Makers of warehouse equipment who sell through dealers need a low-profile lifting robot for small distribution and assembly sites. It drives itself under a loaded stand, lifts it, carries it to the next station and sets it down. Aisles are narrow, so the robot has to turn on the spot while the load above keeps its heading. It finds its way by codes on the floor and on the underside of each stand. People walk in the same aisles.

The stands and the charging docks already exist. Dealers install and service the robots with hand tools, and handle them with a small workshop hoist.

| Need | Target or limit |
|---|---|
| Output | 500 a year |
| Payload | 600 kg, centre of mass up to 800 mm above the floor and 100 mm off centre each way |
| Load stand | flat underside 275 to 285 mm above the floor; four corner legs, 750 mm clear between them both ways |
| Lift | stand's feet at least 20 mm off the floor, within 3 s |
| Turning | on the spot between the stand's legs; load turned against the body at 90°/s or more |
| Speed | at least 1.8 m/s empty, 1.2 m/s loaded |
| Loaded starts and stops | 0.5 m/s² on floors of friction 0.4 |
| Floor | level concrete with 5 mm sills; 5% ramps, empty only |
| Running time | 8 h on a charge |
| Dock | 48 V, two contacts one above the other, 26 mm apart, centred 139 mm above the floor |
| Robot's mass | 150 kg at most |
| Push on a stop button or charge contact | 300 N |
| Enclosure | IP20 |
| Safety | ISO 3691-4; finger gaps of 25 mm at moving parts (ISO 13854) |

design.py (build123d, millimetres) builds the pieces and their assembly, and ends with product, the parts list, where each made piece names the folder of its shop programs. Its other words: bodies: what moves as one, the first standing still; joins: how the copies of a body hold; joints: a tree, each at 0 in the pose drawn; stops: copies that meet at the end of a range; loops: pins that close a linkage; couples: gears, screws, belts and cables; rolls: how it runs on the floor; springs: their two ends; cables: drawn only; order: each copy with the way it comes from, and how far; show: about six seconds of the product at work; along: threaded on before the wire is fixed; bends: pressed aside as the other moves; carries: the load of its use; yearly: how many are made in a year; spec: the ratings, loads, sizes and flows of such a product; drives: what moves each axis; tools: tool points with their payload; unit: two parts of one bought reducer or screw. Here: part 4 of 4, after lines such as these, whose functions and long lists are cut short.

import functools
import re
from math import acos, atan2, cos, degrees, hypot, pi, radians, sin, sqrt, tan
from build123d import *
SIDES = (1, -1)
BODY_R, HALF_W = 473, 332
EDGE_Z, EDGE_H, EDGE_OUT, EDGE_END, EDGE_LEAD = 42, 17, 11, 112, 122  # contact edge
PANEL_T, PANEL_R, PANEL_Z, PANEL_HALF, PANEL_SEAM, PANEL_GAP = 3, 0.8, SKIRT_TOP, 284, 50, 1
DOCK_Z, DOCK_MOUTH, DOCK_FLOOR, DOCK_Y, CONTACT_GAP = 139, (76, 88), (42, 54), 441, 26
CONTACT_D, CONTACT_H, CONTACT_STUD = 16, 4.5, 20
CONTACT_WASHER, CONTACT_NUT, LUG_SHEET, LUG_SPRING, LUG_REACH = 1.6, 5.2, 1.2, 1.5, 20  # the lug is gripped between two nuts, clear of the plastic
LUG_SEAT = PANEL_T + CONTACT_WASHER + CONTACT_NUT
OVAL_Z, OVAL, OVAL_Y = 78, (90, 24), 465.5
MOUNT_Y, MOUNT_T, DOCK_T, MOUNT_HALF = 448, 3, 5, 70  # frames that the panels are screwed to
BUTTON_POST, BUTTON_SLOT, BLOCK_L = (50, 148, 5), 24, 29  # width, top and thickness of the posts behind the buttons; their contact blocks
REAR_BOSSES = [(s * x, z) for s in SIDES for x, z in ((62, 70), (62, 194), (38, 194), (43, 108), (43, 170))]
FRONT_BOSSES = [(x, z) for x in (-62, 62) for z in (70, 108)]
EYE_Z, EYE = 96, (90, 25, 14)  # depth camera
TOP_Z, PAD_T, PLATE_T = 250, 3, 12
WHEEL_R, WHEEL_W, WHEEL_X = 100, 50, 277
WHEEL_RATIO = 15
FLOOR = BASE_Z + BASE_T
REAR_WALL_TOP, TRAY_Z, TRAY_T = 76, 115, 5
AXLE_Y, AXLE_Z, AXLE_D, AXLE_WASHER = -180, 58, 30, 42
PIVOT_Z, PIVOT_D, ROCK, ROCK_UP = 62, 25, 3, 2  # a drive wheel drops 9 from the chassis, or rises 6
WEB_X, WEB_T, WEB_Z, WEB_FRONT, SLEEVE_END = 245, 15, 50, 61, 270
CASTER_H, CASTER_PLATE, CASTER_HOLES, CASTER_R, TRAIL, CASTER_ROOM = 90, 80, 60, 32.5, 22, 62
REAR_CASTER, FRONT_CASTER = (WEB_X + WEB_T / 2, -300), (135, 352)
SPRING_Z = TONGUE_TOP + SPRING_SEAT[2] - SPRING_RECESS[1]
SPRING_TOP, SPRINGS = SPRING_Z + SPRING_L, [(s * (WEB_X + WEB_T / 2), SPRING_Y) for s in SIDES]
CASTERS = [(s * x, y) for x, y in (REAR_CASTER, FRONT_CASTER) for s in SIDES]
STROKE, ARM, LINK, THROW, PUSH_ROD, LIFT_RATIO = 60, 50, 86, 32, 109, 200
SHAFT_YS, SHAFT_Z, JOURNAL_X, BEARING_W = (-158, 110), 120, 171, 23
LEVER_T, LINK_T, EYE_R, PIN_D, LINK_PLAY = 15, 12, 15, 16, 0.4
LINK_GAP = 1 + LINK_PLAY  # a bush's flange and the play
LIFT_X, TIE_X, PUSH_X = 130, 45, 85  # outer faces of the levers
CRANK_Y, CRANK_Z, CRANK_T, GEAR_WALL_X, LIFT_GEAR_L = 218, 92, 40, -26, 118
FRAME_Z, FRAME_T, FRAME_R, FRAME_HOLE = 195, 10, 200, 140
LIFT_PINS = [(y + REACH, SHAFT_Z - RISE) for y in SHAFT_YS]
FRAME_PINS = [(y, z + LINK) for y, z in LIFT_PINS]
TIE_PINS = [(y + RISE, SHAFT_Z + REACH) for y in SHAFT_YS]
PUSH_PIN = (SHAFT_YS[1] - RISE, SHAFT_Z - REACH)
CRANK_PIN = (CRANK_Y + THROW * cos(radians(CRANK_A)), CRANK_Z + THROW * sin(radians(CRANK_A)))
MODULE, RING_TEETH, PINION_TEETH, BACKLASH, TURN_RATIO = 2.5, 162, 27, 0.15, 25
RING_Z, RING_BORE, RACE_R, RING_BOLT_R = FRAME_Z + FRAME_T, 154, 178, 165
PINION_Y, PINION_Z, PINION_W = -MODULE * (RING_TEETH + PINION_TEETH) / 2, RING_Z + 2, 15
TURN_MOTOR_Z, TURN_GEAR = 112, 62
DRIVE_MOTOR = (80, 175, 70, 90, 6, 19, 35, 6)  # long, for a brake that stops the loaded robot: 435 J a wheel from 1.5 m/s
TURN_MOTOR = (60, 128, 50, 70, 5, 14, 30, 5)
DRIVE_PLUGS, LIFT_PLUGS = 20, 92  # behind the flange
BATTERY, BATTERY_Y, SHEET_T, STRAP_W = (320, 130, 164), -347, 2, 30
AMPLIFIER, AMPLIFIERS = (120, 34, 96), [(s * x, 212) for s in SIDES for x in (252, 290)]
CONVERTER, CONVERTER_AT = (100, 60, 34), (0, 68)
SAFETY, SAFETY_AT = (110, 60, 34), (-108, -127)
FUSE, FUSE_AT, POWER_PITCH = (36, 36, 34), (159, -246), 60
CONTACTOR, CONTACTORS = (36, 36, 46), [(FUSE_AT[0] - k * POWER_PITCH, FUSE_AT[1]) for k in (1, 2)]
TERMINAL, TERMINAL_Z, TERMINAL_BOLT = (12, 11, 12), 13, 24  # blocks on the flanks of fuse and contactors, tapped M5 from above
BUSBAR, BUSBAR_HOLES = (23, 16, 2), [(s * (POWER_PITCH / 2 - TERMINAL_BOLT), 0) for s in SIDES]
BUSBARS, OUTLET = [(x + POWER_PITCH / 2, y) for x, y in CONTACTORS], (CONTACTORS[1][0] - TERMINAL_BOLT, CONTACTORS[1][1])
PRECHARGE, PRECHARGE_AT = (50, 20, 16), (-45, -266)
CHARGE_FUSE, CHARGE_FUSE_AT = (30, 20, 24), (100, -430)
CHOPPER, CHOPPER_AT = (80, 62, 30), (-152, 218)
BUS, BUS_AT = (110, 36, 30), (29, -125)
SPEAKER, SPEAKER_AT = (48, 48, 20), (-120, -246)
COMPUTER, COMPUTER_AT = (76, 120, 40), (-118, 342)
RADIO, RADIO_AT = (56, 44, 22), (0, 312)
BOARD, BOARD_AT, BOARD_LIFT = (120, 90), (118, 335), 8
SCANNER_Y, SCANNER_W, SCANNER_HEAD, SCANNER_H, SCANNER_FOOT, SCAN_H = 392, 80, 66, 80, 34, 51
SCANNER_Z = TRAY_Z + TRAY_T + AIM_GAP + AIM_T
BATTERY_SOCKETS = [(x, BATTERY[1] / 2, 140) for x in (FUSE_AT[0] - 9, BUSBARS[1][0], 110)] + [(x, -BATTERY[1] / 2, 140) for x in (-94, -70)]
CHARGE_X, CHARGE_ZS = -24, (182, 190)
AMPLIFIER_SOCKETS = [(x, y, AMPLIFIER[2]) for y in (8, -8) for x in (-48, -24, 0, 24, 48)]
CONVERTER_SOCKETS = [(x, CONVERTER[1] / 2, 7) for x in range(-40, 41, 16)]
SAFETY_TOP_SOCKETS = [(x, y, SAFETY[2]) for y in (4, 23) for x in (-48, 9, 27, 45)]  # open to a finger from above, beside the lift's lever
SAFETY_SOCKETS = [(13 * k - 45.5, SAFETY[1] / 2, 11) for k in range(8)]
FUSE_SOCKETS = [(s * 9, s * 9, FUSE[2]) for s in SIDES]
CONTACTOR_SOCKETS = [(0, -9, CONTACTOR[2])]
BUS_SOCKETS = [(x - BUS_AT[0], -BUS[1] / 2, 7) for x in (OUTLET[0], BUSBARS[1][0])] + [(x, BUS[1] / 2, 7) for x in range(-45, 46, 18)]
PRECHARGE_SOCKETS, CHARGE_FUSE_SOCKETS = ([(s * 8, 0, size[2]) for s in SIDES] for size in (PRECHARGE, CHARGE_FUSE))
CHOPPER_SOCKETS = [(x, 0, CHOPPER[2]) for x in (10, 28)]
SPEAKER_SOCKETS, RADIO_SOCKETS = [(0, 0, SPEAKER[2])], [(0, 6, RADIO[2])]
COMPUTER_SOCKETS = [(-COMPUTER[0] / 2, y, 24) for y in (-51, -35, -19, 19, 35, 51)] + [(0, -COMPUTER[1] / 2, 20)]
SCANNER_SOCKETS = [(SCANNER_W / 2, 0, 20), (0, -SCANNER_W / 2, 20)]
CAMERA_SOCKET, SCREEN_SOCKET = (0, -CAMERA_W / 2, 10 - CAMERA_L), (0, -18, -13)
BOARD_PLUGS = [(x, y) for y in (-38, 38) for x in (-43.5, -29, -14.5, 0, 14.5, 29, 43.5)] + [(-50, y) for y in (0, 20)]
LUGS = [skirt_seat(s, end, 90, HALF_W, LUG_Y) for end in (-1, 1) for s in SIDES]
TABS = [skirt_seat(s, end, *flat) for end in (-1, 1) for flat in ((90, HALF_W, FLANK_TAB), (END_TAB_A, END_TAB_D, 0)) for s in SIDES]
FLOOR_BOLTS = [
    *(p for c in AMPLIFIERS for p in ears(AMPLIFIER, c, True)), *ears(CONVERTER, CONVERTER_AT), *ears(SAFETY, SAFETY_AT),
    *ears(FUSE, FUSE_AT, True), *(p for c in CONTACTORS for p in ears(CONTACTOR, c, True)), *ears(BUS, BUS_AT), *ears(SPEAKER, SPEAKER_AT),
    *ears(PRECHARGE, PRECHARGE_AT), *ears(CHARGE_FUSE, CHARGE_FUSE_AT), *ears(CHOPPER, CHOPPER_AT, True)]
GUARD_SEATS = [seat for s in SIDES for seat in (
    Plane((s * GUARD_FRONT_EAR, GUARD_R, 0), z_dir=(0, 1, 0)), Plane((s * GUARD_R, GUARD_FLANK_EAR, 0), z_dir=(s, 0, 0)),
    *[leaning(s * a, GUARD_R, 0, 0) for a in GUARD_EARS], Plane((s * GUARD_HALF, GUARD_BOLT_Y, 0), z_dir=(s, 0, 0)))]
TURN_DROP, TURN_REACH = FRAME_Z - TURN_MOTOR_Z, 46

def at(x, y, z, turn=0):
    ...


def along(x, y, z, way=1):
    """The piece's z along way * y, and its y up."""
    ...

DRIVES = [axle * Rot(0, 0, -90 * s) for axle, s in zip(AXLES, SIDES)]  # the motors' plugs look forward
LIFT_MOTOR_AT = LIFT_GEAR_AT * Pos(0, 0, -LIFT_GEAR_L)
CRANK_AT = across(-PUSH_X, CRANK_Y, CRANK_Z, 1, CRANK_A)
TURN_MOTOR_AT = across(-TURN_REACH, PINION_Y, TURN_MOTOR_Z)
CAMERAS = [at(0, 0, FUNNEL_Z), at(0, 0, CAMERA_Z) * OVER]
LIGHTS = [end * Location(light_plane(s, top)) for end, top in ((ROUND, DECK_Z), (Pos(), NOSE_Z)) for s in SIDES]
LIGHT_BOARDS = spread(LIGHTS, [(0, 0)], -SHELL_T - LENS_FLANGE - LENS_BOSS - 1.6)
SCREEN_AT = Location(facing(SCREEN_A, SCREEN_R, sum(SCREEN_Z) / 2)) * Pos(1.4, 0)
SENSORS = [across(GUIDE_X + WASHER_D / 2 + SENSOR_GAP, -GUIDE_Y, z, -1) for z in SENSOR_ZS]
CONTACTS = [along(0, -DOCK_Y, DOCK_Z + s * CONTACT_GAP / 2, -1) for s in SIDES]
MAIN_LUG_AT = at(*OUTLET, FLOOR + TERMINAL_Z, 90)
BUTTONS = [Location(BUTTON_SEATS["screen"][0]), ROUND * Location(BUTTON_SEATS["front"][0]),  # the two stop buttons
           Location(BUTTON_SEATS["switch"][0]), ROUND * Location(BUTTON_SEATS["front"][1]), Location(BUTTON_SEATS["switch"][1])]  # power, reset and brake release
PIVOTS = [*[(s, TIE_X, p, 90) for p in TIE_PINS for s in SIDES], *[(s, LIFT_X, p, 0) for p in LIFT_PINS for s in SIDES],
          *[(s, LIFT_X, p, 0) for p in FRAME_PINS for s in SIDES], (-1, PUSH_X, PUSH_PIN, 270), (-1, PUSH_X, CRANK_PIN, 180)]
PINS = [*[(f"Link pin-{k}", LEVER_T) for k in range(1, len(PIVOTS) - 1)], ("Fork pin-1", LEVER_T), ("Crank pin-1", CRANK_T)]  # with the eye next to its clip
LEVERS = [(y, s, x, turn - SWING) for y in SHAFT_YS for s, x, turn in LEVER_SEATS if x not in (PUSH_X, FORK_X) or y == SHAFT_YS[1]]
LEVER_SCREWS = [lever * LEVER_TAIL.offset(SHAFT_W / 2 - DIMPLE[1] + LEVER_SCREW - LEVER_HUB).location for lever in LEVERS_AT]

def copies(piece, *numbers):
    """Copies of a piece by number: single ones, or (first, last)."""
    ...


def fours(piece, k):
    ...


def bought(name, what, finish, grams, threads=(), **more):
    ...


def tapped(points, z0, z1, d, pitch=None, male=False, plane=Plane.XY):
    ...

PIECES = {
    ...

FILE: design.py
    **bought("Battery", "lithium battery 48 V 32 Ah, 80 A, with two folding handles, protection board, thermistors, on-off input, "
             "one-way charge port that wakes on the charger's voltage, and a 24 V 2 A reserve outlet", "#2f4f7f paint", 12500),
    **bought("Battery foam", "self-adhesive EPDM foam tape 30 x 3", "black rubber", 4, material="foam"),
    **bought("Servo amplifier", "servo amplifier 48 V 20 A, 60 A peak, with 24 V logic supply, CANopen, brake release input, "
             "and a safety socket for torque off, the brake's own supply and the encoder's output", "black paint", 480),
    **bought("Converter", "DC-DC converter 48 V to 24 V 10 A, each outlet fused", "aluminium", 380),
    **bought("Safety controller", "dual-channel safety controller 24 V 6 W with three encoder inputs, safe limits of speed and ramp, field switching, delayed stop, "
             "four tested two-pole brake outputs of 1 A, contactor feedback and CANopen", "#e8c21e plastic", 300),
    **bought("Main fuse", "fuse holder 58 V with a main fuse of 80 A and a tap fuse of 10 A", "black plastic", 110, tapped([(0, TERMINAL_BOLT)], TERMINAL_Z, TERMINAL_Z - 10, 5)),
    **bought("Contactor", "DC contactor 48 V 100 A, coil 24 V 3 W, mirror contact", "#d0d0d0 plastic", 210, tapped([(0, s * TERMINAL_BOLT) for s in SIDES], TERMINAL_Z, TERMINAL_Z - 10, 5)),
    **bought("Precharge resistor", "wirewound resistor 22 ohm in an aluminium case, for pulses of 50 J", "aluminium", 35),
    **bought("Charge fuse", "fuse holder 58 V with a fuse of 30 A", "black plastic", 30),
    **bought("Brake chopper", "brake chopper 56 V 50 A with its resistor, for pulses of 2.5 kJ, and thermal switch", "aluminium", 320),
    **bought("Distribution block", "two-pole distribution block 125 A with five fuses of 25 A", "#b03028 plastic", 120),
    **bought("Speaker", "loudspeaker 8 ohm 3 W in its box", "black plastic", 70), **bought("Computer", "fanless navigation computer 24 V 25 W with inertial unit", "aluminium", 650),
    **bought("Radio", "WLAN client 24 V 4 W with two antennas", "#404448 plastic", 130)}

HANDS = {1: "right", 2: "left"}
CASTER_NAMES = {1: "rear right", 2: "rear left", 3: "front right", 4: "front left"}
LINK_NAMES = {k: name + " link" for k, name in CASTER_NAMES.items()}


def pinned(*numbers):
    return [name for k in numbers for name in (PINS[k - 1][0], f"Pin clip-{k}")]


def caster(k):
    return copies("Caster plate", k) + fours("Caster screw", k)


BODIES = {
    "chassis": ["Base plate-1"],
    **{f"{hand} rocker": [*(f"{p}-{k}" for p in ("Rocker web", "Pivot sleeve", "Caster shelf", "Spring seat", "Drive motor", "Hub carrier")), *copies("Axle bush", 2 * k - 1, 2 * k),
                          *fours("Hub screw", k), *fours("Motor screw", k), *caster(k)] for k, hand in HANDS.items()},
    "cross rocker": ["Cross beam-1", "Pivot block-1", *copies("Pivot bush", 1, 2), *caster(3), *caster(4)],
    **{f"{hand} wheel": [*(f"{p}-{k}" for p in ("Hub ring", "Rim", "Tyre band", "Tyre")), *copies("Hub plug", 2 * k - 1, 2 * k), *copies("Wheel screw", (6 * k - 5, 6 * k))]
       for k, hand in HANDS.items()},
    **{f"{hand} rotor": [f"Drive rotor-{k}", f"Hub sun-{k}"] for k, hand in HANDS.items()},
    **{f"{name} fork": [f"Caster fork-{k}"] for k, name in CASTER_NAMES.items()},
    **{f"{name} caster": [f"Caster wheel-{k}"] for k, name in CASTER_NAMES.items()},
    "lift frame": ["Lift frame-1", "Lift guard-1", "Left guard-1", *copies("Guard screw", (1, len(GUARD_SEATS))), *fours("Frame lug", 1), *fours("Guide boss", 1),
                   *fours("Guide rod", 1), *fours("Cushion", 1), *fours("End washer", 1), *copies("End screw", (3, 10)), *pinned(9, 10, 11, 12),
                   "Turn gearbox-1", "Turn motor-1", *fours("Turn motor screw", 1), *fours("Turn gear screw", 1), "Slewing inner ring-1",
                   *copies("Ring screw", (1, 12)), *fours("Funnel spacer", 1), "Camera funnel-1", *fours("Funnel screw", 1), "Code camera-1", *fours("Camera screw", 1)],
    "load plate": ["Load plate-1", "Slewing outer ring-1", *copies("Plate screw", (1, 8)), *copies("End pad", 1, 2), *copies("Side pad", 1, 2), *fours("Corner pad", 1)],
    "pinion": ["Pinion-1", "Turn output-1", "Pinion washer-1", "Pinion screw-1"], "turn rotor": ["Turn rotor-1", "Turn sun-1"],
    "rear shaft": ["Lift shaft-1", *copies("Lever", (1, 4)), *copies("Lever screw", (1, 4)), *copies("Shaft bearing inner", 1, 2), *pinned(1, 2, 5, 6)],
    "front shaft": ["Lift shaft-2", *copies("Lever", (5, 10)), *copies("Lever screw", (5, 10)), *copies("Shaft bearing inner", 3, 4), *pinned(3, 4, 7, 8, 13)],
    **{f"{hand} tie rod": [f"Tie rod-{k}", *copies("Link bush", k, k + 2)] for k, hand in HANDS.items()},
    **{name: [f"Lift link-{k}", *copies("Link bush", k + 4, k + 8)] for k, name in LINK_NAMES.items()},
    "push rod": ["Push rod-1", *copies("Link bush", 13, 14)],
    "crank": ["Crank-1", "Lift output-1", "Crank set screw-1", *copies("Pinch screw", 1, 2), *pinned(14)], "lift rotor": ["Lift rotor-1", "Lift sun-1"]}

X, Y, Z = [1, 0, 0], [0, 1, 0], [0, 0, 1]
SIDE_OF = {1: 1, 2: -1, 3: 1, 4: -1}


def hinge(name, on, point, axis, moves=None, **more):
    return {"name": name, "type": "hinge", "on": on, "moves": moves or name, "at": list(point), "axis": axis, **more}


def rod_point(k, lever_x, pin):
    return [SIDE_OF[k] * (lever_x + LINK_GAP + LINK_T / 2), *pin]


JOINTS = [
    # The floor sets the rockers, through their wheels
    *[hinge(f"{hand} rocker", "chassis", (SIDE_OF[k] * WEB_X, AXLE_Y, AXLE_Z), X, range=[-ROCK, ROCK_UP], holds_by="load") for k, hand in HANDS.items()],
    hinge("cross rocker", "chassis", (0, FRONT_CASTER[1], PIVOT_Z), Y, range=[-ROCK, ROCK], holds_by="load"),
    *[hinge(f"{hand} wheel", f"{hand} rocker", (SIDE_OF[k] * (WHEEL_X + WHEEL_W / 2), 0, WHEEL_R), X) for k, hand in HANDS.items()],
    *[hinge(f"{hand} rotor", f"{hand} rocker", (SIDE_OF[k] * WEB_X, 0, WHEEL_R), X) for k, hand in HANDS.items()],
    *[hinge(f"{name} swivel", f"{HANDS[k]} rocker" if k < 3 else "cross rocker", (*CASTERS[k - 1], CASTER_H - 15), Z, f"{name} fork") for k, name in CASTER_NAMES.items()],
    *[hinge(f"{name} caster", f"{name} fork", (CASTERS[k - 1][0], CASTERS[k - 1][1] + TRAIL, CASTER_R), X) for k, name in CASTER_NAMES.items()],
    {"name": "lift", "type": "slide", "on": "chassis", "moves": "lift frame", "at": [0, 0, FRAME_Z], "axis": Z, "range": [0, STROKE]},
    hinge("turntable", "lift frame", (0, 0, RING_Z + 14), Z, "load plate"),
    hinge("pinion", "lift frame", (0, PINION_Y, FRAME_Z), Z), hinge("turn rotor", "lift frame", (-TURN_REACH, PINION_Y, TURN_MOTOR_Z), X),
    hinge("rear shaft", "chassis", (0, SHAFT_YS[0], SHAFT_Z), X), hinge("front shaft", "chassis", (0, SHAFT_YS[1], SHAFT_Z), X),
    *[hinge(name, "rear shaft" if k < 3 else "front shaft", rod_point(k, LIFT_X, LIFT_PINS[k > 2]), X) for k, name in LINK_NAMES.items()],
    *[hinge(f"{hand} tie rod", "rear shaft", rod_point(k, TIE_X, TIE_PINS[0]), X) for k, hand in HANDS.items()],
    hinge("push rod", "front shaft", rod_point(2, PUSH_X, PUSH_PIN), X),
    hinge("crank", "chassis", (GEAR_WALL_X, CRANK_Y, CRANK_Z), X), hinge("lift rotor", "chassis", (GEAR_WALL_X + LIFT_GEAR_L, CRANK_Y, CRANK_Z), X)]


def joined(how, first, *others):
    return [[first, other, how] for other in others]


WALLS = {1: "Side wall-1", 2: "Left wall-1"}
JOINS = [
    # MIG fillet welds
    *joined("weld", "Base plate-1", *WALLS.values(), "Front wall-1", "Rear wall-1", "Gearbox wall-1", *copies("Nose rib", 1, 2), "Pivot lug-1",
            "Dock frame-1", *copies("Dock gusset", 1, 2), "Brace-1", *copies("Rocker stop", 1, 2), *fours("Button post", 1), "Battery tray-1"),
    *joined("weld", "Brace-1", "Gearbox wall-1", *WALLS.values()), *joined("weld", "Dock frame-1", *copies("Dock gusset", 1, 2)),
    *[j for k, wall in WALLS.items() for j in joined("weld", wall, "Front wall-1", "Rear wall-1", f"Guide shelf-{k}", f"Rocker stop-{k}")],
    *joined("weld", "Front wall-1", "Gearbox wall-1", *copies("Nose rib", 1, 2)), *joined("weld", "Pivot lug-1", *copies("Nose rib", 1, 2)),
    *[j for k in HANDS for j in joined("weld", f"Rocker web-{k}", f"Pivot sleeve-{k}", f"Caster shelf-{k}", f"Spring seat-{k}")], *joined("weld", "Cross beam-1", "Pivot block-1"),
    *joined("weld", "Lift frame-1", *fours("Frame lug", 1), *fours("Guide boss", 1)),
    *[j for k in (1, 2) for j in joined("weld", f"Skirt-{k}", *fours("Skirt tab", k))],  # TIG, from inside
    *[j for k in HANDS for j in joined("press", f"Pivot sleeve-{k}", *copies("Axle bush", 2 * k - 1, 2 * k))], *joined("press", "Pivot block-1", *copies("Pivot bush", 1, 2)),
    *[j for name, parts in BODIES.items() if name.endswith((" rod", " link")) for j in joined("press", *parts)], *joined("clamp", "Lift output-1", "Crank-1"),
    *[[f"Skirt-{k}", f"Grommet-{k}", "press"] for k in (1, 2)], *[[f"Lift shaft-{(k + 1) // 2}", f"Shaft bearing inner-{k}", "press"] for k in range(1, 5)],
    *[[f"Spring rod-{k}", f"Rocker buffer-{k}", "press"] for k in HANDS], *[[f"Tyre-{k}", f"Tyre band-{k}", "overmould"] for k in HANDS],
    *joined("glue", "Load plate-1", *copies("End pad", 1, 2), *copies("Side pad", 1, 2), *fours("Corner pad", 1)),
    *[[f"Skirt-{k}", f"Contact edge-{k}", "glue"] for k in (1, 2)], *joined("glue", "Rear shell-1", "Lens-1", "Lens-2"), *joined("glue", "Front shell-1", "Lens-3", "Lens-4"),
    *joined("glue", "Battery strap-1", "Battery foam-1"), *joined("glue", "Screen panel-1", "Screen-1"), *joined("glue", "Base plate-1", *copies("Cable duct", 1, 2)),
    *joined("glue", "Dock panel-1", "Oval bezel-1", "Dock sensor-1")]  # foam, ducts, screen, bezel and sensor stick by adhesive tape

UP, DOWN = Z, [0, 0, -1]


def put(names, way=None, travel=60, **more):
    names = [names] if isinstance(names, str) else names
    return {"put": names, **({"from": [round(v, 4) for v in way], "travel": travel} if way else {}), **more}


def group(name, first, *steps):
    return {"group": name, "steps": [put(first), *steps]}


def out_of(place, way=1):
    return [way * v for v in Plane(place).z_dir]


def sideways(k, way=1):
    return [way * SIDE_OF[k], 0, 0]


def pin_in(k):
    side, _, _, clip = PIVOTS[k - 1]
    pin = PINS[k - 1][0]
    return [put(pin, [side, 0, 0], 45 if pin.startswith("Link") else 65), put(f"Pin clip-{k}", [0, cos(radians(clip)), sin(radians(clip))], 25)]


def bushed(name, k):
    return group(name, BODIES[name][0], put(BODIES[name][1:], sideways(k, -1), 20))


def levers_on(*numbers):
    return each([put(f"Lever-{k}", [LEVERS[k - 1][1], 0, 0], 180), put(f"Lever screw-{k}", out_of(LEVER_SCREWS[k - 1]), 20)] for k in numbers)


def each(steps):
    return [step for several in steps for step in several]


ORDER = [
    put("Base plate-1"), put(list(WALLS.values()), UP), put(["Front wall-1", "Rear wall-1", *copies("Rocker stop", 1, 2)], UP, 160), put(["Gearbox wall-1", "Pivot lug-1"], UP, 130),
    put([*copies("Nose rib", 1, 2), "Brace-1"], UP, 160), *[put(f"Guide shelf-{k}", sideways(k, -1), 30) for k in HANDS],
    group("dock frame", "Dock frame-1", put(copies("Dock gusset", 1, 2), Y, 10)), put("@dock frame", UP), put(["Battery tray-1", *fours("Button post", 1)], UP),

    group("cross rocker", "Cross beam-1", put("Pivot block-1", DOWN), put("Pivot bush-1", [0, -1, 0], 30), put("Pivot bush-2", Y, 30)),
    put("@cross rocker", UP, 100), put("Cross pin-1", Y, 200), put("Keeper-2", UP, 50), put(copies("Keeper screw", 3, 4), Y, 15),
    put("Rocker axle-1", X, 560), put("Keeper-1", Y, 30), put(copies("Keeper screw", 1, 2), [-1, 0, 0], 20),
    put(fours("Guide bushing", 1) + copies("Rest buffer", 1, 2), UP, 50), put(copies("Bushing screw", (1, 16)), UP, 25),

    put(["Lift gearbox-1", "Lift output-1", "Lift sun-1"], path=[[62, 0, 0], [0, 0, 160]]), put(copies("Lift gear screw", (1, 8)), path=[[-80, 0, 0], [0, 0, 160]]),
    put("Crank-1", path=[[-45, 0, 0], [0, 0, 140]]), put(copies("Pinch screw", 1, 2), out_of(CRANK_AT * Location(Plane.XZ)), 50),
    put("Crank set screw-1", out_of(CRANK_AT * Location(Plane.XZ)), 20),
    put(["Lift motor-1", "Lift rotor-1"], X, 180), put(fours("Motor screw", 3), X, 150),
    group("floor camera", "Camera bracket-1", put("Code camera-2", UP, 20), put(fours("Camera screw", 2), DOWN, 15)),
    put(["@floor camera"], UP, 160),
    put(["Converter-1", "Safety controller-1", "Main fuse-1", *copies("Contactor", 1, 2), "Distribution block-1", "Speaker-1", "Precharge resistor-1", "Charge fuse-1",
         "Brake chopper-1", "Cable clamp-4"], UP, 160), *[put(f"Cable duct-{k}", path=[[0, 0, 40], [-SIDE_OF[k] * 15, 0, 0], [0, 0, 120]]) for k in HANDS],
    put([*copies("Strap washer", 3, 4), *copies("Busbar", 1, 2), "Main lug-1"], UP, 170),
    put([*copies("Unit screw", (9, len(FLOOR_BOLTS))), *copies("Strap screw", 3, 4), *copies("Terminal screw", (1, 5)), "Clamp screw-4"], UP, 170),

    group("rear shaft", "Lift shaft-1", *levers_on(1, 2, 3, 4)), group("front shaft", "Lift shaft-2", *levers_on(5, 6, 9, 10, 7, 8)),
    *[bushed(f"{hand} tie rod", k) for k, hand in HANDS.items()], *[bushed(name, k) for k, name in LINK_NAMES.items()], bushed("push rod", 2),
    group("frame", "Lift frame-1", put(fours("Frame lug", 1) + fours("Guide boss", 1), DOWN), put(fours("Guide rod", 1), DOWN), put(copies("End screw", (7, 10)), UP, 25),
          put(["Turn gearbox-1", "Turn output-1", "Turn sun-1"], DOWN), put(fours("Turn gear screw", 1), UP, 25),
          put(["Turn motor-1", "Turn rotor-1"], [-1, 0, 0]), put(fours("Turn motor screw", 1), [-1, 0, 0], 140),
          put("Pinion-1", UP, 25), put("Pinion washer-1", UP, 10), put("Pinion screw-1", UP, 20)),
    group("lift", "@rear shaft", *[put(f"@{hand} tie rod", UP) for hand in HANDS.values()], *pin_in(1), *pin_in(2), put("@front shaft", Y, 100), *pin_in(3), *pin_in(4),
          put("@push rod", DOWN), *pin_in(13), *each([put(f"@{name}", sideways(k)), *pin_in(k + 4)] for k, name in LINK_NAMES.items()),
          put("@frame", UP, 130), *each(pin_in(k) for k in range(9, 13))),
    put("@lift", UP, 200),
    *each([group(f"bearing {k}", f"Bearing housing-{k}", put([f"Shaft bearing outer-{k}", f"Shaft bearing inner-{k}"], sideways(k, -1), 30)),
           put(f"@bearing {k}", sideways(k), 45), put(fours("Housing screw", k), sideways(k), 20)] for k in range(1, 5)),
    *pin_in(14), put(fours("Cushion", 1), DOWN, 70), put(fours("End washer", 1), DOWN, 70), put(copies("End screw", (3, 6)), DOWN, 70),
    put(copies("Proximity sensor", 1, 2), X, 40), put(copies("Sensor nut", 1, 2), X, 15),

    *each([group(f"{hand} rocker", f"Rocker web-{k}", put(f"Pivot sleeve-{k}", sideways(k, -1), 40), put(f"Caster shelf-{k}", DOWN, 20), put(f"Spring seat-{k}", Y, 20),
                 put(f"Axle bush-{2 * k - 1}", sideways(k, -1), 35), put(f"Axle bush-{2 * k}", sideways(k), 35),
                 put([f"Hub carrier-{k}", f"Hub ring-{k}", f"Hub sun-{k}", *copies("Hub plug", 2 * k - 1, 2 * k)], sideways(k), 30), put(fours("Hub screw", k), sideways(k, -1), 30),
                 put([f"Drive motor-{k}", f"Drive rotor-{k}"], sideways(k, -1), 50), put(fours("Motor screw", k), sideways(k, -1), 195)),
           put(f"Thrust ring-{k}", sideways(k), 80), put(f"@{hand} rocker", sideways(k), 275), put(f"Axle washer-{k}", sideways(k), 20), put(f"End screw-{k}", sideways(k), 25),
           put(f"Rocker buffer-{k}", sideways(k), 50)] for k, hand in HANDS.items()),
    # With the wheel hanging, the end screw has 6 of thread before its washer meets the spring
    put(copies("Spring rod", 1, 2), UP), put(copies("Spring screw", 1, 2), DOWN, 20), put(copies("Rocker spring", 1, 2), UP, 70),
    put(copies("End washer", 5, 6), UP, 10), put(copies("End screw", 11, 12), UP, 25),
    *[put([f"Caster plate-{k}", f"Caster fork-{k}", f"Caster wheel-{k}"], DOWN, 80) for k in CASTER_NAMES], put(copies("Caster screw", (1, 16)), DOWN, 80),

    group("screen panel", "Screen panel-1", put("Screen-1", [0, -1, 0], 50)),
    group("dock panel", "Dock panel-1", put(["Oval bezel-1", *copies("Charge contact", 1, 2)], [0, -1, 0], 50),
          put(["Dock sensor-1", *copies("Contact washer", 1, 2)], Y, 30), put(copies("Contact nut", 1, 2), Y, 30),
          put(copies("Charge lug", 1, 2), Y, 20), put(copies("Spring washer", 1, 2), Y, 20), put(copies("Contact nut", 3, 4), Y, 20)),
    put("@dock panel", [0, -1, 0]), put("@screen panel", [0, -1, 0], 130), put("Switch panel-1", [0, -1, 0], 130),

    put(copies("Panel screw", (1, len(REAR_BOSSES))), Y, 20),
    group("front panel", "Nose frame-1", put("Depth camera-1", Y, 40), put(copies("Camera screw", 9, 10), [0, -1, 0], 12), put("Front panel-1", Y, 130),
          put(copies("Panel screw", (len(REAR_BOSSES) + 1, len(REAR_BOSSES + FRONT_BOSSES))), [0, -1, 0], 18)),
    put("@front panel", Y, 130), put(copies("Nose screw", 1, 2), UP, 20),
    *[put(f"Stop collar-{k}", out_of(BUTTONS[k - 1]), 5) for k in (1, 2)],
    *each([put(f"Contact block-{k}", UP, 80), put(head, out_of(place), 50)]
          for k, head, place in reversed([*zip(range(1, 6), [*copies("Stop button", 1, 2), *copies("Push button", 1, 2), "Release switch-1"], BUTTONS)])),

    group("scanner", "Scanner plate-1", put(["Laser scanner-1", *copies("Aiming bush", (1, 3))], UP, 20), put(fours("Scanner screw", 1), DOWN, 20)),
    group("tray", "Electronics tray-1", put(["Computer-1", "Radio-1", *fours("Board spacer", 1)], UP),
          put("@scanner", UP), put(copies("Aiming washer", (1, 3)), UP, 10), put(copies("Aiming screw", (1, 3)), UP, 25),
          put(fours("Computer screw", 1), UP, 15), put("Controller board-1", UP, 20), put(fours("Board screw", 1), UP, 15)),
    put("@tray", UP, 100), put(fours("Tray screw", 1), UP, 20),
    put(fours("Servo amplifier", 1), UP, 160), put(copies("Unit screw", (1, 8)), UP, 20),
    put(copies("Cable clamp", (1, 3)), UP, 40), put("Clamp screw-1", X, 40), put(copies("Clamp screw", 2, 3), [-1, 0, 0], 40),
    put(fours("Rear post", 1) + fours("Front post", 1) + copies("Skirt lug", (1, len(LUGS))), UP, 20), put(copies("Lug screw", (1, len(LUGS))), UP, 40),
    put(copies("Post screw", (1, 8)), DOWN, 15),

    put(["Lift guard-1", "Left guard-1"], UP, 80), *[put(f"Guard screw-{k}", list(seat.z_dir), 15) for k, seat in enumerate(GUARD_SEATS, 1)],
    put(["Slewing inner ring-1", "Slewing outer ring-1"], UP, 40), put(copies("Ring screw", (1, 12)) + fours("Funnel spacer", 1), UP, 40),
    group("funnel", "Camera funnel-1", put("Code camera-1", DOWN, 20), put(fours("Camera screw", 1), UP, 15)),
    put("@funnel", UP, 100), put(fours("Funnel screw", 1), UP, 15),
    *each([group(f"light {k}", f"Lens-{k}", put(f"Light board-{k}", out_of(place, -1), 10), put(copies("Light screw", 2 * k - 1, 2 * k), out_of(place, -1), 10))]
          for k, place in enumerate(LIGHTS, 1)),
    *each([group(f"{end.lower()} shell", f"{end} shell-1", *[put(f"@light {k}", out_of(LIGHTS[k - 1], -1), 25) for k in lights]), put(f"@{end.lower()} shell", UP, 200)]
          for end, lights in (("Rear", (1, 2)), ("Front", (3, 4)))),
    group("strap", "Battery strap-1", put("Battery foam-1", DOWN, 180)),
    put("Battery-1", UP, 200), put("@strap", UP, 190), put(copies("Strap washer", 1, 2), UP, 190), put(copies("Strap screw", 1, 2), UP, 190),
    put("Rear deck-1", [0, -1, 0], 500), put("Front deck-1", UP, 70), put(copies("Deck screw", (1, 8)), UP, 20),
    *each([group(f"skirt {k}", f"Skirt-{k}", put(fours("Skirt tab", k), DOWN, 20), put(f"Grommet-{k}", X, 10), put(f"Contact edge-{k}", way, 400)), put(f"@skirt {k}", way, 400)]
          for k, way in ((1, [0, -1, 0]), (2, Y))),
    put(copies("Skirt screw", (1, len(TABS))), DOWN, 15), *[put(copies("Shell screw", k, k + 2), sideways(k), 20) for k in HANDS],
    *each([group(f"{hand} wheel", f"Tyre band-{k}", put(f"Tyre-{k}", sideways(k))),
           put(f"@{hand} wheel", sideways(k)), put(f"Rim-{k}", sideways(k), 40), put(copies("Wheel screw", (6 * k - 5, 6 * k)), sideways(k), 50)] for k, hand in HANDS.items()),
    put("Load plate-1", UP, 30), put(copies("Plate screw", (1, 8)), UP, 25), put(copies("End pad", 1, 2) + copies("Side pad", 1, 2) + fours("Corner pad", 1), UP, 10)]


# ---- Wiring

def plug(place, point, way, body="chassis", proud=6):
    """Where a cable leaves a socket, and which way."""
    plane = Plane(place)
    direction = plane.x_dir * way[0] + plane.y_dir * way[1] + plane.z_dir * way[2]
    return body, plane.from_local_coords(point) + direction * proud, direction


def plugs(unit_name, names, place, sockets, way, proud=6):
    return {f"{unit_name} {name}".strip(): plug(place, socket, way, proud=proud) for name, socket in zip(names, sockets)}


BEND = 3  # a cable's bend radius over its diameter
BACK, LEFT = [0, -1, 0], [-1, 0, 0]
AXES = ("lift", "right", "left", "turn")
BOARD_NAMES = ["supply", "safety", "battery", "speaker", "dock", "right bus", "left bus", "light 1", "light 2", "light 3", "light 4", "power", "reset", "computer", "high", "heat"]
AMPLIFIER_NAMES = ["supply", "output", "feedback", "bus in", "bus out", "safety", "release in", "release out", "logic in", "logic out"]
ON_TRAY, BATTERY_AT = TRAY_Z + TRAY_T, at(0, BATTERY_Y, FLOOR + SHEET_T)
PLUGS = {
    **plugs("battery", ("plus", "minus", "data"), BATTERY_AT, BATTERY_SOCKETS, Y, 8), **plugs("battery", ("key", "reserve"), BATTERY_AT, BATTERY_SOCKETS[3:], BACK, 8),
    **{f"charge {n}": plug(Pos(), (CHARGE_X, 12 - DOCK_Y, z), X, proud=0) for n, z in zip(("minus", "plus"), CHARGE_ZS)},
    **{f"contact {n}": plug(place, (LUG_REACH, 0, -LUG_SEAT - LUG_SHEET / 2), X, proud=0) for n, place in zip(("minus", "plus"), CONTACTS)},
    **plugs("charge fuse", ("out", "in"), at(*CHARGE_FUSE_AT, FLOOR), CHARGE_FUSE_SOCKETS, Z), **plugs("fuse", ("in", "tap"), at(*FUSE_AT, FLOOR, 90), FUSE_SOCKETS, Z),
    **{f"contactor {k} coil": plug(at(*c, FLOOR, 90), CONTACTOR_SOCKETS[0], Z) for k, c in enumerate(CONTACTORS, 1)},
    "contactor 2 in": plug(at(*BUSBARS[1], FLOOR + TERMINAL_Z), (*BUSBAR_HOLES[1], BUSBAR[2]), Z, proud=5),
    "contactor 2 tap": plug(MAIN_LUG_AT, (0, 0, LUG_SHEET), Z, proud=5), "contactor 2 out": plug(MAIN_LUG_AT, (LUG_REACH, 0, LUG_SHEET / 2), X, proud=0),
    **plugs("precharge", ("out", "in"), at(*PRECHARGE_AT, FLOOR), PRECHARGE_SOCKETS, Z), **plugs("chopper", ("supply", "heat"), at(*CHOPPER_AT, FLOOR, 90), CHOPPER_SOCKETS, Z),
    **plugs("bus", ("plus", "minus"), at(*BUS_AT, FLOOR), BUS_SOCKETS, BACK),
    **plugs("bus", ("left", "turn", "chopper", "converter", "lift", "right"), at(*BUS_AT, FLOOR), BUS_SOCKETS[2:], Y),
    **{k: v for axis, c in zip(AXES, AMPLIFIERS) for k, v in plugs(axis, AMPLIFIER_NAMES, at(*c, FLOOR, 90), AMPLIFIER_SOCKETS, Z).items()},
    **{f"{axis} {n}": plug(place, (x, DRIVE_MOTOR[0] / 2, -back), Y, body, 10) for n, x in (("motor", -11), ("encoder", 11))
       for axis, place, body, back in zip(AXES, (LIFT_MOTOR_AT, *DRIVES), ("chassis", "right rocker", "left rocker"), (LIFT_PLUGS, DRIVE_PLUGS, DRIVE_PLUGS))},
    **{f"turn {n}": plug(TURN_MOTOR_AT, (x, 0, -TURN_MOTOR[1]), DOWN, "lift frame", 8) for n, x in (("motor", -11), ("encoder", 11))},
    **plugs("converter", ("safety", "left", "board", "right", "plus", "minus"), at(*CONVERTER_AT, FLOOR), CONVERTER_SOCKETS, Y),
    **plugs("safety", ("release", "stop 1", "coil 2", "coil 1", "turn", "edge 1", "low", "lift"), at(*SAFETY_AT, FLOOR), SAFETY_TOP_SOCKETS, Z),
    **plugs("safety", ("left", "stop 2", "scanner", "board", "reset", "right", "edge 2", "supply"), at(*SAFETY_AT, FLOOR), SAFETY_SOCKETS, Y),
    **plugs("board", BOARD_NAMES, at(*BOARD_AT, ON_TRAY + BOARD_LIFT), [(*p, 1.6) for p in BOARD_PLUGS], Z, 1),
    **{f"computer {n}": plug(at(*COMPUTER_AT, ON_TRAY, 90), p, LEFT if p[0] else BACK) for n, p in zip(("radio", "board", "up", "down", "screen", "eye", "scanner"), COMPUTER_SOCKETS)},
    **{f"scanner {n}": plug(at(0, SCANNER_Y, SCANNER_Z), p, way) for n, p, way in zip(("safety", "data"), SCANNER_SOCKETS, (X, BACK))},
    **plugs("radio", [""], at(*RADIO_AT, ON_TRAY), RADIO_SOCKETS, Z), **plugs("speaker", [""], at(*SPEAKER_AT, FLOOR), SPEAKER_SOCKETS, Z),
    "up camera": plug(CAMERAS[0], CAMERA_SOCKET, BACK, "lift frame"), "down camera": plug(CAMERAS[1], CAMERA_SOCKET, BACK),
    "eye": plug(along(0, MOUNT_Y, EYE_Z), (0, 0, -8), DOWN, proud=0), "screen": plug(SCREEN_AT, SCREEN_SOCKET, BACK),
    "dock": plug(along(0, PANEL_T - OVAL_Y, OVAL_Z, -1), (0, 0, -10), DOWN, proud=0),
    **{n: plug(BUTTONS[k], (x, y, -PANEL_T - BUTTON_POST[2] - BLOCK_L), DOWN, proud=0) for n, k, x, y in (
        ("stop 1", 0, 0, 0), ("stop 2", 1, 0, 0), ("power", 2, -7, 0), ("power key", 2, 7, 0), ("reset", 3, -7, 0), ("reset key", 3, 7, 0),
        ("release in", 4, 7, 9), ("release out", 4, 7, 0), ("release key", 4, 7, -9))},
    **{f"edge {k}": plug(Pos(), (HALF_W + 3, y, EDGE_Z), LEFT, proud=0) for k, y in ((1, -EDGE_LEAD), (2, EDGE_LEAD))},
    **{f"light {k}": plug(place, (0, 0, 0), DOWN, proud=1) for k, place in enumerate(LIGHT_BOARDS, 1)},
    **{n: plug(place, (0, 0, -36), DOWN, proud=0) for n, place in zip(("low", "high"), SENSORS)}}


def cable(d, colour, start, end, way="", leads=(0, 0), carried=0):
    """A cable between two plugs. Each word of `way` is a straight run to these coordinates; a bare letter takes the end's.

    It leaves slanted plugs straight for `leads`. Its last few corners are carried by the body that it ends on, and the run before them flexes.
    """
    (first, a, out), (last, b, back) = PLUGS[start], PLUGS[end]
    here, goal = list(a + out * leads[0]), b + back * leads[1]
    corners = [Vector(here)] if leads[0] else []
    for word in way.split():
        for letter, value in re.findall(r"([xyz])([-.\d]*)", word):
            here["xyz".index(letter)] = float(value or tuple(goal)["xyz".index(letter)])
        corners.append(Vector(here))
    corners += [goal] if leads[1] else []
    line = [a, *corners, b]
    ways = [(q - p).normalized() for p, q in zip(line, line[1:])]
    through = [[first, a, ways[0]]]
    for k, corner in enumerate(line[1:-1]):
        reach = BEND * d * tan(radians(ways[k].get_angle(ways[k + 1])) / 2)
        body = last if k >= len(corners) - carried else first
        through += [[body, corner - ways[k] * reach, ways[k]], [body, corner + ways[k + 1] * reach, ways[k + 1]]]
    through.append([last, b, ways[-1]])
    through = [point for point, before in zip(through, [None, *through]) if not before or point is through[-1] or (point[1] - before[1]).length > 1]
    return {"d": d, "finish": f"{colour} rubber", "through": [[body, [round(v, 2) for v in p], [round(v, 4) for v in way]] for body, p, way in through]}


# Rails:
#   48 V, 80 A: battery, main fuse, two contactors in series, distribution block; 10 mm2 in silicone, and two busbars.
#     Contactor 1 closes first and fills the amplifiers' 4.7 mF through the 22 ohm resistor (2.2 A, 5.4 J); contactor 2 bridges it 0.5 s later.
#   48 V, 25 A: from a fuse of the block to each amplifier (20 A, 60 A peak) in 2 x 2.5 mm2, and on to its motor in 3 x 1.5 mm2, all in FEP. The fifth fuse feeds the brake chopper.
#   48 V, 20 A: dock contacts, 30 A fuse, the battery's charge port; 4 mm2. The port lets current in only, and a charger wakes it when the pack is flat; a hand charger fits the funnel too.
#   24 V, 10 A: converter, fed from the 10 A tap fuse ahead of the contactors, to the safety controller, the controller board, and the logic of all four amplifiers.
#   24 V, 4 x 1 A: the safety controller's brake outputs, each switched and tested on both poles. They are the brakes' only supply in service; an amplifier's own brake switch lies in series.
#   24 V, 2 A: the battery's reserve, which its cut-off leaves on, through the key switch to the brake release inputs of both wheel amplifiers. The key's other contact tells the safety controller.
# Both poles are insulated from the chassis, as on any battery truck. One contact of the power button switches the battery on; the other asks the board to shut down.
# Each amplifier drives one motor and its 24 V brake by one cable, and reads its encoder by another, also while the contactors are open. CAN runs from the board through the amplifiers.
#   A cable of its own from the safety controller brings each amplifier both torque-off channels and its brake's supply, and takes its encoder's signal back.
# The safety controller reads both stop buttons, both contact edges, the scanner, the reset button, the contactors' mirror contacts (in the coil cables), the encoders of both wheels
#   and of the turntable, and the lift's lower sensor. From these it picks the scanner's field and its limits:
#     lift down and plate straight: 2.1 m/s and 1 m/s2, with a field as wide as the body;
#     lift off its lower sensor, or plate turned by over 5 degrees: 1.5 m/s and 0.5 m/s2, with a field as wide as the largest rack; the stop takes 2.25 m, as it does empty;
#     under a stand or at a dock: the board asks for the narrow field over CAN, and gets it only together with a limit of 0.3 m/s;
#     in reverse, where only the contact edge guards: 0.05 m/s.
#   At a scanner or edge trip the amplifiers brake the motors on that ramp, and the contactors stay shut. At standstill, or at once if the speed leaves its ramp,
#   the safety controller takes away torque and brake supply, so all four brakes close whatever an amplifier does.
#   A stop button brakes likewise, and then drops both contactors, which cuts all drives. The 0.9 kJ of a loaded stop go into the battery, or into the chopper if it is full or cut off.
# From the 24 V converter on, every cable is sheathed and holds its own return core.
# The board feeds the computer, four lights and the speaker, and reads the lift's upper sensor, the safety controller's state, the chopper's thermal switch, the power and reset buttons, the dock sensor and the battery.
# The computer feeds and reads both code cameras, the depth camera, the screen and the radio, and takes the scanner's data. There is no fan.
# The harness passes under the lift in two ducts. The cables of the moving motors and the upward camera flex behind their clamps.
# All other runs are tied to floor and walls, 5 or more from all that moves; ties and the plugs' shells are left out
CABLES = [
    # Main circuit and charging
    cable(7, "red", "battery plus", "fuse in", "y"),
    cable(7, "red", "contactor 2 out", "bus plus", "y-220 y-200z"),
    cable(7, "black", "battery minus", "bus minus", "y-233 z"),
    cable(3, "red", "precharge in", "contactor 2 in", "z63 x-40y-278 x y"),
    cable(3, "red", "precharge out", "contactor 2 tap", "z63 x y"),
    cable(5, "red", "contact plus", "charge fuse in", "xy"),
    cable(5, "red", "charge fuse out", "charge plus", "yz"),
    cable(5, "black", "contact minus", "charge minus", "x40 yz"),
    cable(4, "red", "fuse tap", "converter plus", "z85 y-204 x118z35 y118 x100z53 x40 xz"),
    cable(4, "black", "bus converter", "converter minus", "y-92 x72y-58 y117 x"),
    cable(5, "black", "bus chopper", "chopper supply", "y-70 x-64 y74 y86z49 y144 x-136 x-170z83 y210 xy"),
    cable(6, "black", "bus right", "right supply", "y-92 x88y-78z35 y122 x216 x236y142 z139 yz161 x"),
    cable(6, "black", "bus left", "left supply", "y-82 x-36z57 x-76 y-60z35 y120 x-214 y186 z169 x yz147"),
    cable(6, "black", "bus lift", "lift supply", "y-82 x82y-56 y118 y142z61 x190 z109 y176z143 z191 x z163 yz151"),
    cable(6, "black", "bus turn", "turn supply", "y-82 x-24z63 x-82 y-54z35 y114 x-214 x-242y142 z137 yz159 x"),
    # Motors and encoders
    cable(6, "orange", "right output", "right motor", "z165 x262y208 x225 y188z145 y128 y78z", carried=1),
    cable(4, "green", "right feedback", "right encoder", "z159 x225 y182z129 y132 y78z", carried=1),
    cable(6, "orange", "left output", "left motor", "z165 y230 x-225z129 y128 y78z", carried=1),
    cable(4, "green", "left feedback", "left encoder", "z161 x-225 y196z145 y132 y78z", carried=1),
    cable(6, "orange", "lift output", "lift motor", "z147 x198z193 y xz165"),
    cable(4, "green", "lift feedback", "lift encoder", "z157 y182 x218z183 x200 xy"),
    cable(6, "orange", "turn output", "turn motor", "z159 y148 z65 x-210 y96 y84z77 y54 z35 y-60 z97 x-225z111 z140 y-103 x-234yz", carried=1),
    cable(4, "green", "turn feedback", "turn encoder", "z147 x-248y162 y74 x-208 y58z163 y-58 z124 x-225y-74 y-103 yz", carried=1),
    # 24 V and CAN
    cable(4, "grey", "safety supply", "converter safety", "y-84 x-71y-74 y117 xz"),
    cable(4, "grey", "converter board", "board supply", "y145z35 x90 y268 z129 xz145 y"),
    cable(4, "grey", "converter right", "lift logic in", "y140z35 x210 y214 x232y z151 x"),
    cable(4, "grey", "lift logic out", "right logic in", "z139 yz163 x"),
    cable(4, "grey", "converter left", "left logic in", "y126z35 x-208 y186 z147 y x"),
    cable(4, "grey", "left logic out", "turn logic in", "z139 yz163 x"),
    cable(4, "purple", "board right bus", "lift bus in", "z155 x208 y252 x yz139"),
    cable(4, "purple", "lift bus out", "right bus in", "z163 x yz139"),
    cable(4, "purple", "board left bus", "left bus in", "z149 x198 z111 x-208 y278 yz153 x"),
    cable(4, "purple", "left bus out", "turn bus in", "z163 x yz139"),
    # Safety circuit
    cable(3, "yellow", "safety coil 1", "contactor 1 coil", "z83 y-182 y-196z69 x y-218z91 y"),
    cable(3, "yellow", "safety coil 2", "contactor 2 coil", "z87 x-62y-140 y-184 y-198z73 x y-216z91 y"),
    cable(4, "yellow", "safety stop 1", "stop 1", "z83 y-180 y-202z61 x138 xz87 y", leads=(0, 92)),
    cable(4, "yellow", "safety stop 2", "stop 2", "y-78 x-132y-70 y140 z65 y z", leads=(0, 74)),
    cable(3, "yellow", "safety edge 1", "edge 1", "z91 x-38 x-12z65 x92 y-92z53 y-44 x208 y-64z33 y x304 x314z"),
    cable(3, "yellow", "safety edge 2", "edge 2", "y-86 y-78z33 y-70 x-46y-40 x64 y-28z45 y98 x94y128 x228 y148z65 x282 x304z y"),
    cable(4, "yellow", "safety scanner", "scanner safety", "y-54 x-120y-46 y128 y150z63 y272 x-60z123 x-44 x-30y286 x70 y z"),
    cable(4, "yellow", "safety right", "right safety", "y130 x208 y148z59 z85 x270z147 x282 xy"),
    cable(4, "yellow", "safety left", "left safety", "y-84 x-138y-68 y136 x-208 y180z85 z153 x-228 xy"),
    cable(4, "yellow", "safety lift", "lift safety", "z83 x-44 x-16z55 x88 y-90z41 y124 x218 x232y138 z144 x y"),
    cable(4, "yellow", "safety turn", "turn safety", "z83 x-192 y-62z41 y114 x-210 x-236y140 z153 x-258 xy"),
    cable(3, "yellow", "safety low", "low", "z87 x-40 x-14z61 x90 y-92z49 y-42 x210 x224z y"),
    cable(3, "yellow", "safety reset", "reset key", "y136 x208 y288 z xy300", leads=(0, 18)),
    cable(4, "yellow", "safety board", "board safety", "y142 x y263 z145 y"),
    cable(3, "yellow", "safety release", "release key", "z79 xy-138 z37 y-284 z", leads=(0, 66)),
    # Power button and brake release
    cable(3, "grey", "battery key", "power key", "y-432 x-146 x-176y-402 z151 x y", leads=(0, 10)),
    cable(3, "grey", "battery reserve", "release in", "y-436 x-148 x-186y-398 z y", leads=(0, 6)),
    cable(3, "grey", "release out", "left release in", "y-280z75 z41 y-186 x-186y-168 y132 x-212 y178z87 z149 x yz139", leads=(72, 0)),
    cable(3, "grey", "left release out", "right release in", "z143 x-228 x-214z129 y292 x-196z111 x208 y260z143 y206 x280 xy"),
    # Controller board and computer
    cable(4, "grey", "board computer", "computer board", "z149 y280 x142z129 x-66 xz"),
    cable(3, "purple", "board battery", "battery data", "z145 y276 x96y268 y170 z77 y116 x132z41 y-214 z x"),
    cable(3, "grey", "board speaker", "speaker", "z141 x94y274 y174 z73 y118 x128z39 y-198 z59 x-80 x-96z43 y-218 xz67 y"),
    cable(3, "grey", "board dock", "dock", "z143 x100y266 y168 z77 y118 x136z41 y-216 z93 x168y-248 y-420 x14 xz"),
    cable(3, "grey", "board power", "power", "z141 y306 x94y268 z33 y156 y144z45 x y110 y100z35 y", leads=(0, 80)),
    cable(3, "grey", "board reset", "reset", "z143 x176y x198 z", leads=(0, 6)),
    cable(3, "grey", "board high", "high", "z135 x84z148 y268 y254z137 y242 x186y140 z183 x208y118 y z153 x224z137 z"),
    cable(3, "grey", "board heat", "chopper heat", "z157 y285 x46z135 x yz97"),
    cable(4, "grey", "board light 1", "light 1", "z151 y342 x54z131 y286 x-172 x-190y268 y176 y114z69 z37 y-200 z y-262", leads=(0, 108)),
    cable(4, "grey", "board light 2", "light 2", "z149 y268 y256z137 y244 x190y142 z173 y-94 z147 y-138 y-150z y-262", leads=(0, 108)),
    cable(4, "grey", "board light 3", "light 3", "z x246 y", leads=(0, 10)),
    cable(4, "grey", "board light 4", "light 4", "z145 x82y338 x-52 yz165 x-248 x-264z", leads=(0, 16)),
    cable(4, "blue", "computer up", "up camera", "y272 z95 x-128z67 y150 y132z49 y34 x-48 y16z67 y-18 y-34z50 x0 y-98 z", carried=1),
    cable(4, "blue", "computer down", "down camera", "y272 z67 y62 x z"),
    cable(4, "blue", "computer radio", "radio", "y282 x-18 xz163 y"),
    cable(4, "blue", "computer screen", "screen", "y276 x-190 y136 y106z173 y-94 z133 y-162z65 x168 y-186z89 y xz119"),
    cable(4, "blue", "computer eye", "eye", "y286 x-194 y304 x-182y316 y368 y400z111 x y416z"),
    cable(4, "blue", "computer scanner", "scanner data", "x-40 z165 x-26y328 x-14 xz"),
]

product = {
    "name": "Low-profile lifting warehouse robot, 600 kg", "yearly": 500, "pieces": PIECES, "bodies": BODIES, "joins": JOINS, "joints": JOINTS,
    "stops": [*[{"joint": f"{hand} rocker", "at": end, "between": [f"Rocker web-{k}", f"Rocker stop-{k}"]} for k, hand in HANDS.items() for end in (-ROCK, ROCK_UP)],
              *[{"joint": "cross rocker", "at": SIDE_OF[k] * ROCK, "between": ["Cross beam-1", f"Nose rib-{k}"]} for k in HANDS],
              {"joint": "lift", "at": 0, "between": ["Lift frame-1", "Rest buffer-1"]}, {"joint": "lift", "at": STROKE, "between": ["Cushion-1", "Guide bushing-1"]}],
    "springs": [{"copy": f"Rocker spring-{k}", "from": [f"{hand} rocker", [*SPRINGS[k - 1], SPRING_Z]], "to": ["chassis", [*SPRINGS[k - 1], SPRING_TOP]]} for k, hand in HANDS.items()],
    "bends": [[f"Rocker buffer-{k}", f"Spring seat-{k}"] for k in HANDS],
    "loops": [*[{"between": [name, "lift frame"], "at": rod_point(k, LIFT_X, FRAME_PINS[k > 2]), "axis": X} for k, name in LINK_NAMES.items()],
              *[{"between": [f"{hand} tie rod", "front shaft"], "at": rod_point(k, TIE_X, TIE_PINS[1]), "axis": X} for k, hand in HANDS.items()],
              {"between": ["push rod", "crank"], "at": rod_point(2, PUSH_X, CRANK_PIN), "axis": X}],
    "couples": [*[{"follows": f"{hand} rotor", "drive": f"{hand} wheel", "ratio": -WHEEL_RATIO, "between": [f"Hub sun-{k}", f"Hub ring-{k}"], "unit": True} for k, hand in HANDS.items()],
                {"follows": "lift rotor", "drive": "crank", "ratio": LIFT_RATIO, "between": ["Lift sun-1", "Lift output-1"], "unit": True},
                {"follows": "pinion", "drive": "turntable", "ratio": -RING_TEETH / PINION_TEETH, "between": ["Pinion-1", "Slewing outer ring-1"]},
                {"follows": "turn rotor", "drive": "pinion", "ratio": TURN_RATIO, "between": ["Turn sun-1", "Turn output-1"], "unit": True}],
    # Wheels: 2.4 Nm x 15 x 0.92. Turntable: 1.27 Nm x 25 x 6 x 0.87.
    # Lift: 1.9 Nm x 200 x 0.75 on the 32 mm crank, of which the payload asks 202 Nm at mid-stroke; its amplifier cuts the peak at the gearbox's 300 Nm.
    "drives": [*[{"joint": f"{hand} wheel", "by": [f"Drive motor-{k}", f"Drive rotor-{k}"], "rated": 33, "peak": 95, "speed": 1200, "brake": True} for k, hand in HANDS.items()],
               {"joint": "lift", "by": ["Lift motor-1", "Lift rotor-1"], "rated": 8800, "peak": 9300, "speed": 35, "brake": True},
               {"joint": "turntable", "by": ["Turn motor-1", "Turn rotor-1"], "rated": 165, "peak": 330, "speed": 120, "brake": True}],
    "tools": [{"on": "Load plate-1", "at": [0, 0, TOP_Z], "payload_kg": 600}],
    "rolls": {"along": Y, "wheels": [*[[f"{hand} wheel", f"Tyre-{k}"] for k, hand in HANDS.items()], *[[f"{name} caster", f"Caster wheel-{k}"] for k, name in CASTER_NAMES.items()]]},
    "carries": [{"on": ["Load plate-1"], "newtons": 5900}],
    "cables": CABLES, "order": ORDER,
    "show": [{"move": {"roll": 250, **{f"{name} swivel": 180 for name in CASTER_NAMES.values()}}, "seconds": 1.1}, {"move": {"lift": STROKE}, "seconds": 1.3},
             {"move": {"turntable": 180}, "seconds": 1.5}, {"move": {"roll": 500}, "seconds": 1.5}, {"move": {"lift": 0}, "seconds": 1.3}],
    # IP20 holds from above and from the sides; the underside is open round the casters, which leaves a way of about 250 to the crank
    "spec": {"loads": [{"on": "Stop button-1", "newtons": 300, "way": out_of(BUTTONS[0], -1), "at": list(BUTTONS[0].position)},
                       {"on": "Charge contact-1", "newtons": 300, "way": Y, "at": [0, -DOCK_Y - CONTACT_H, DOCK_Z + CONTACT_GAP / 2]}],
             "size": [686, 968, TOP_Z], "grams": 150000, "volts": 48, "run_hours": 8, "ip": 20}}
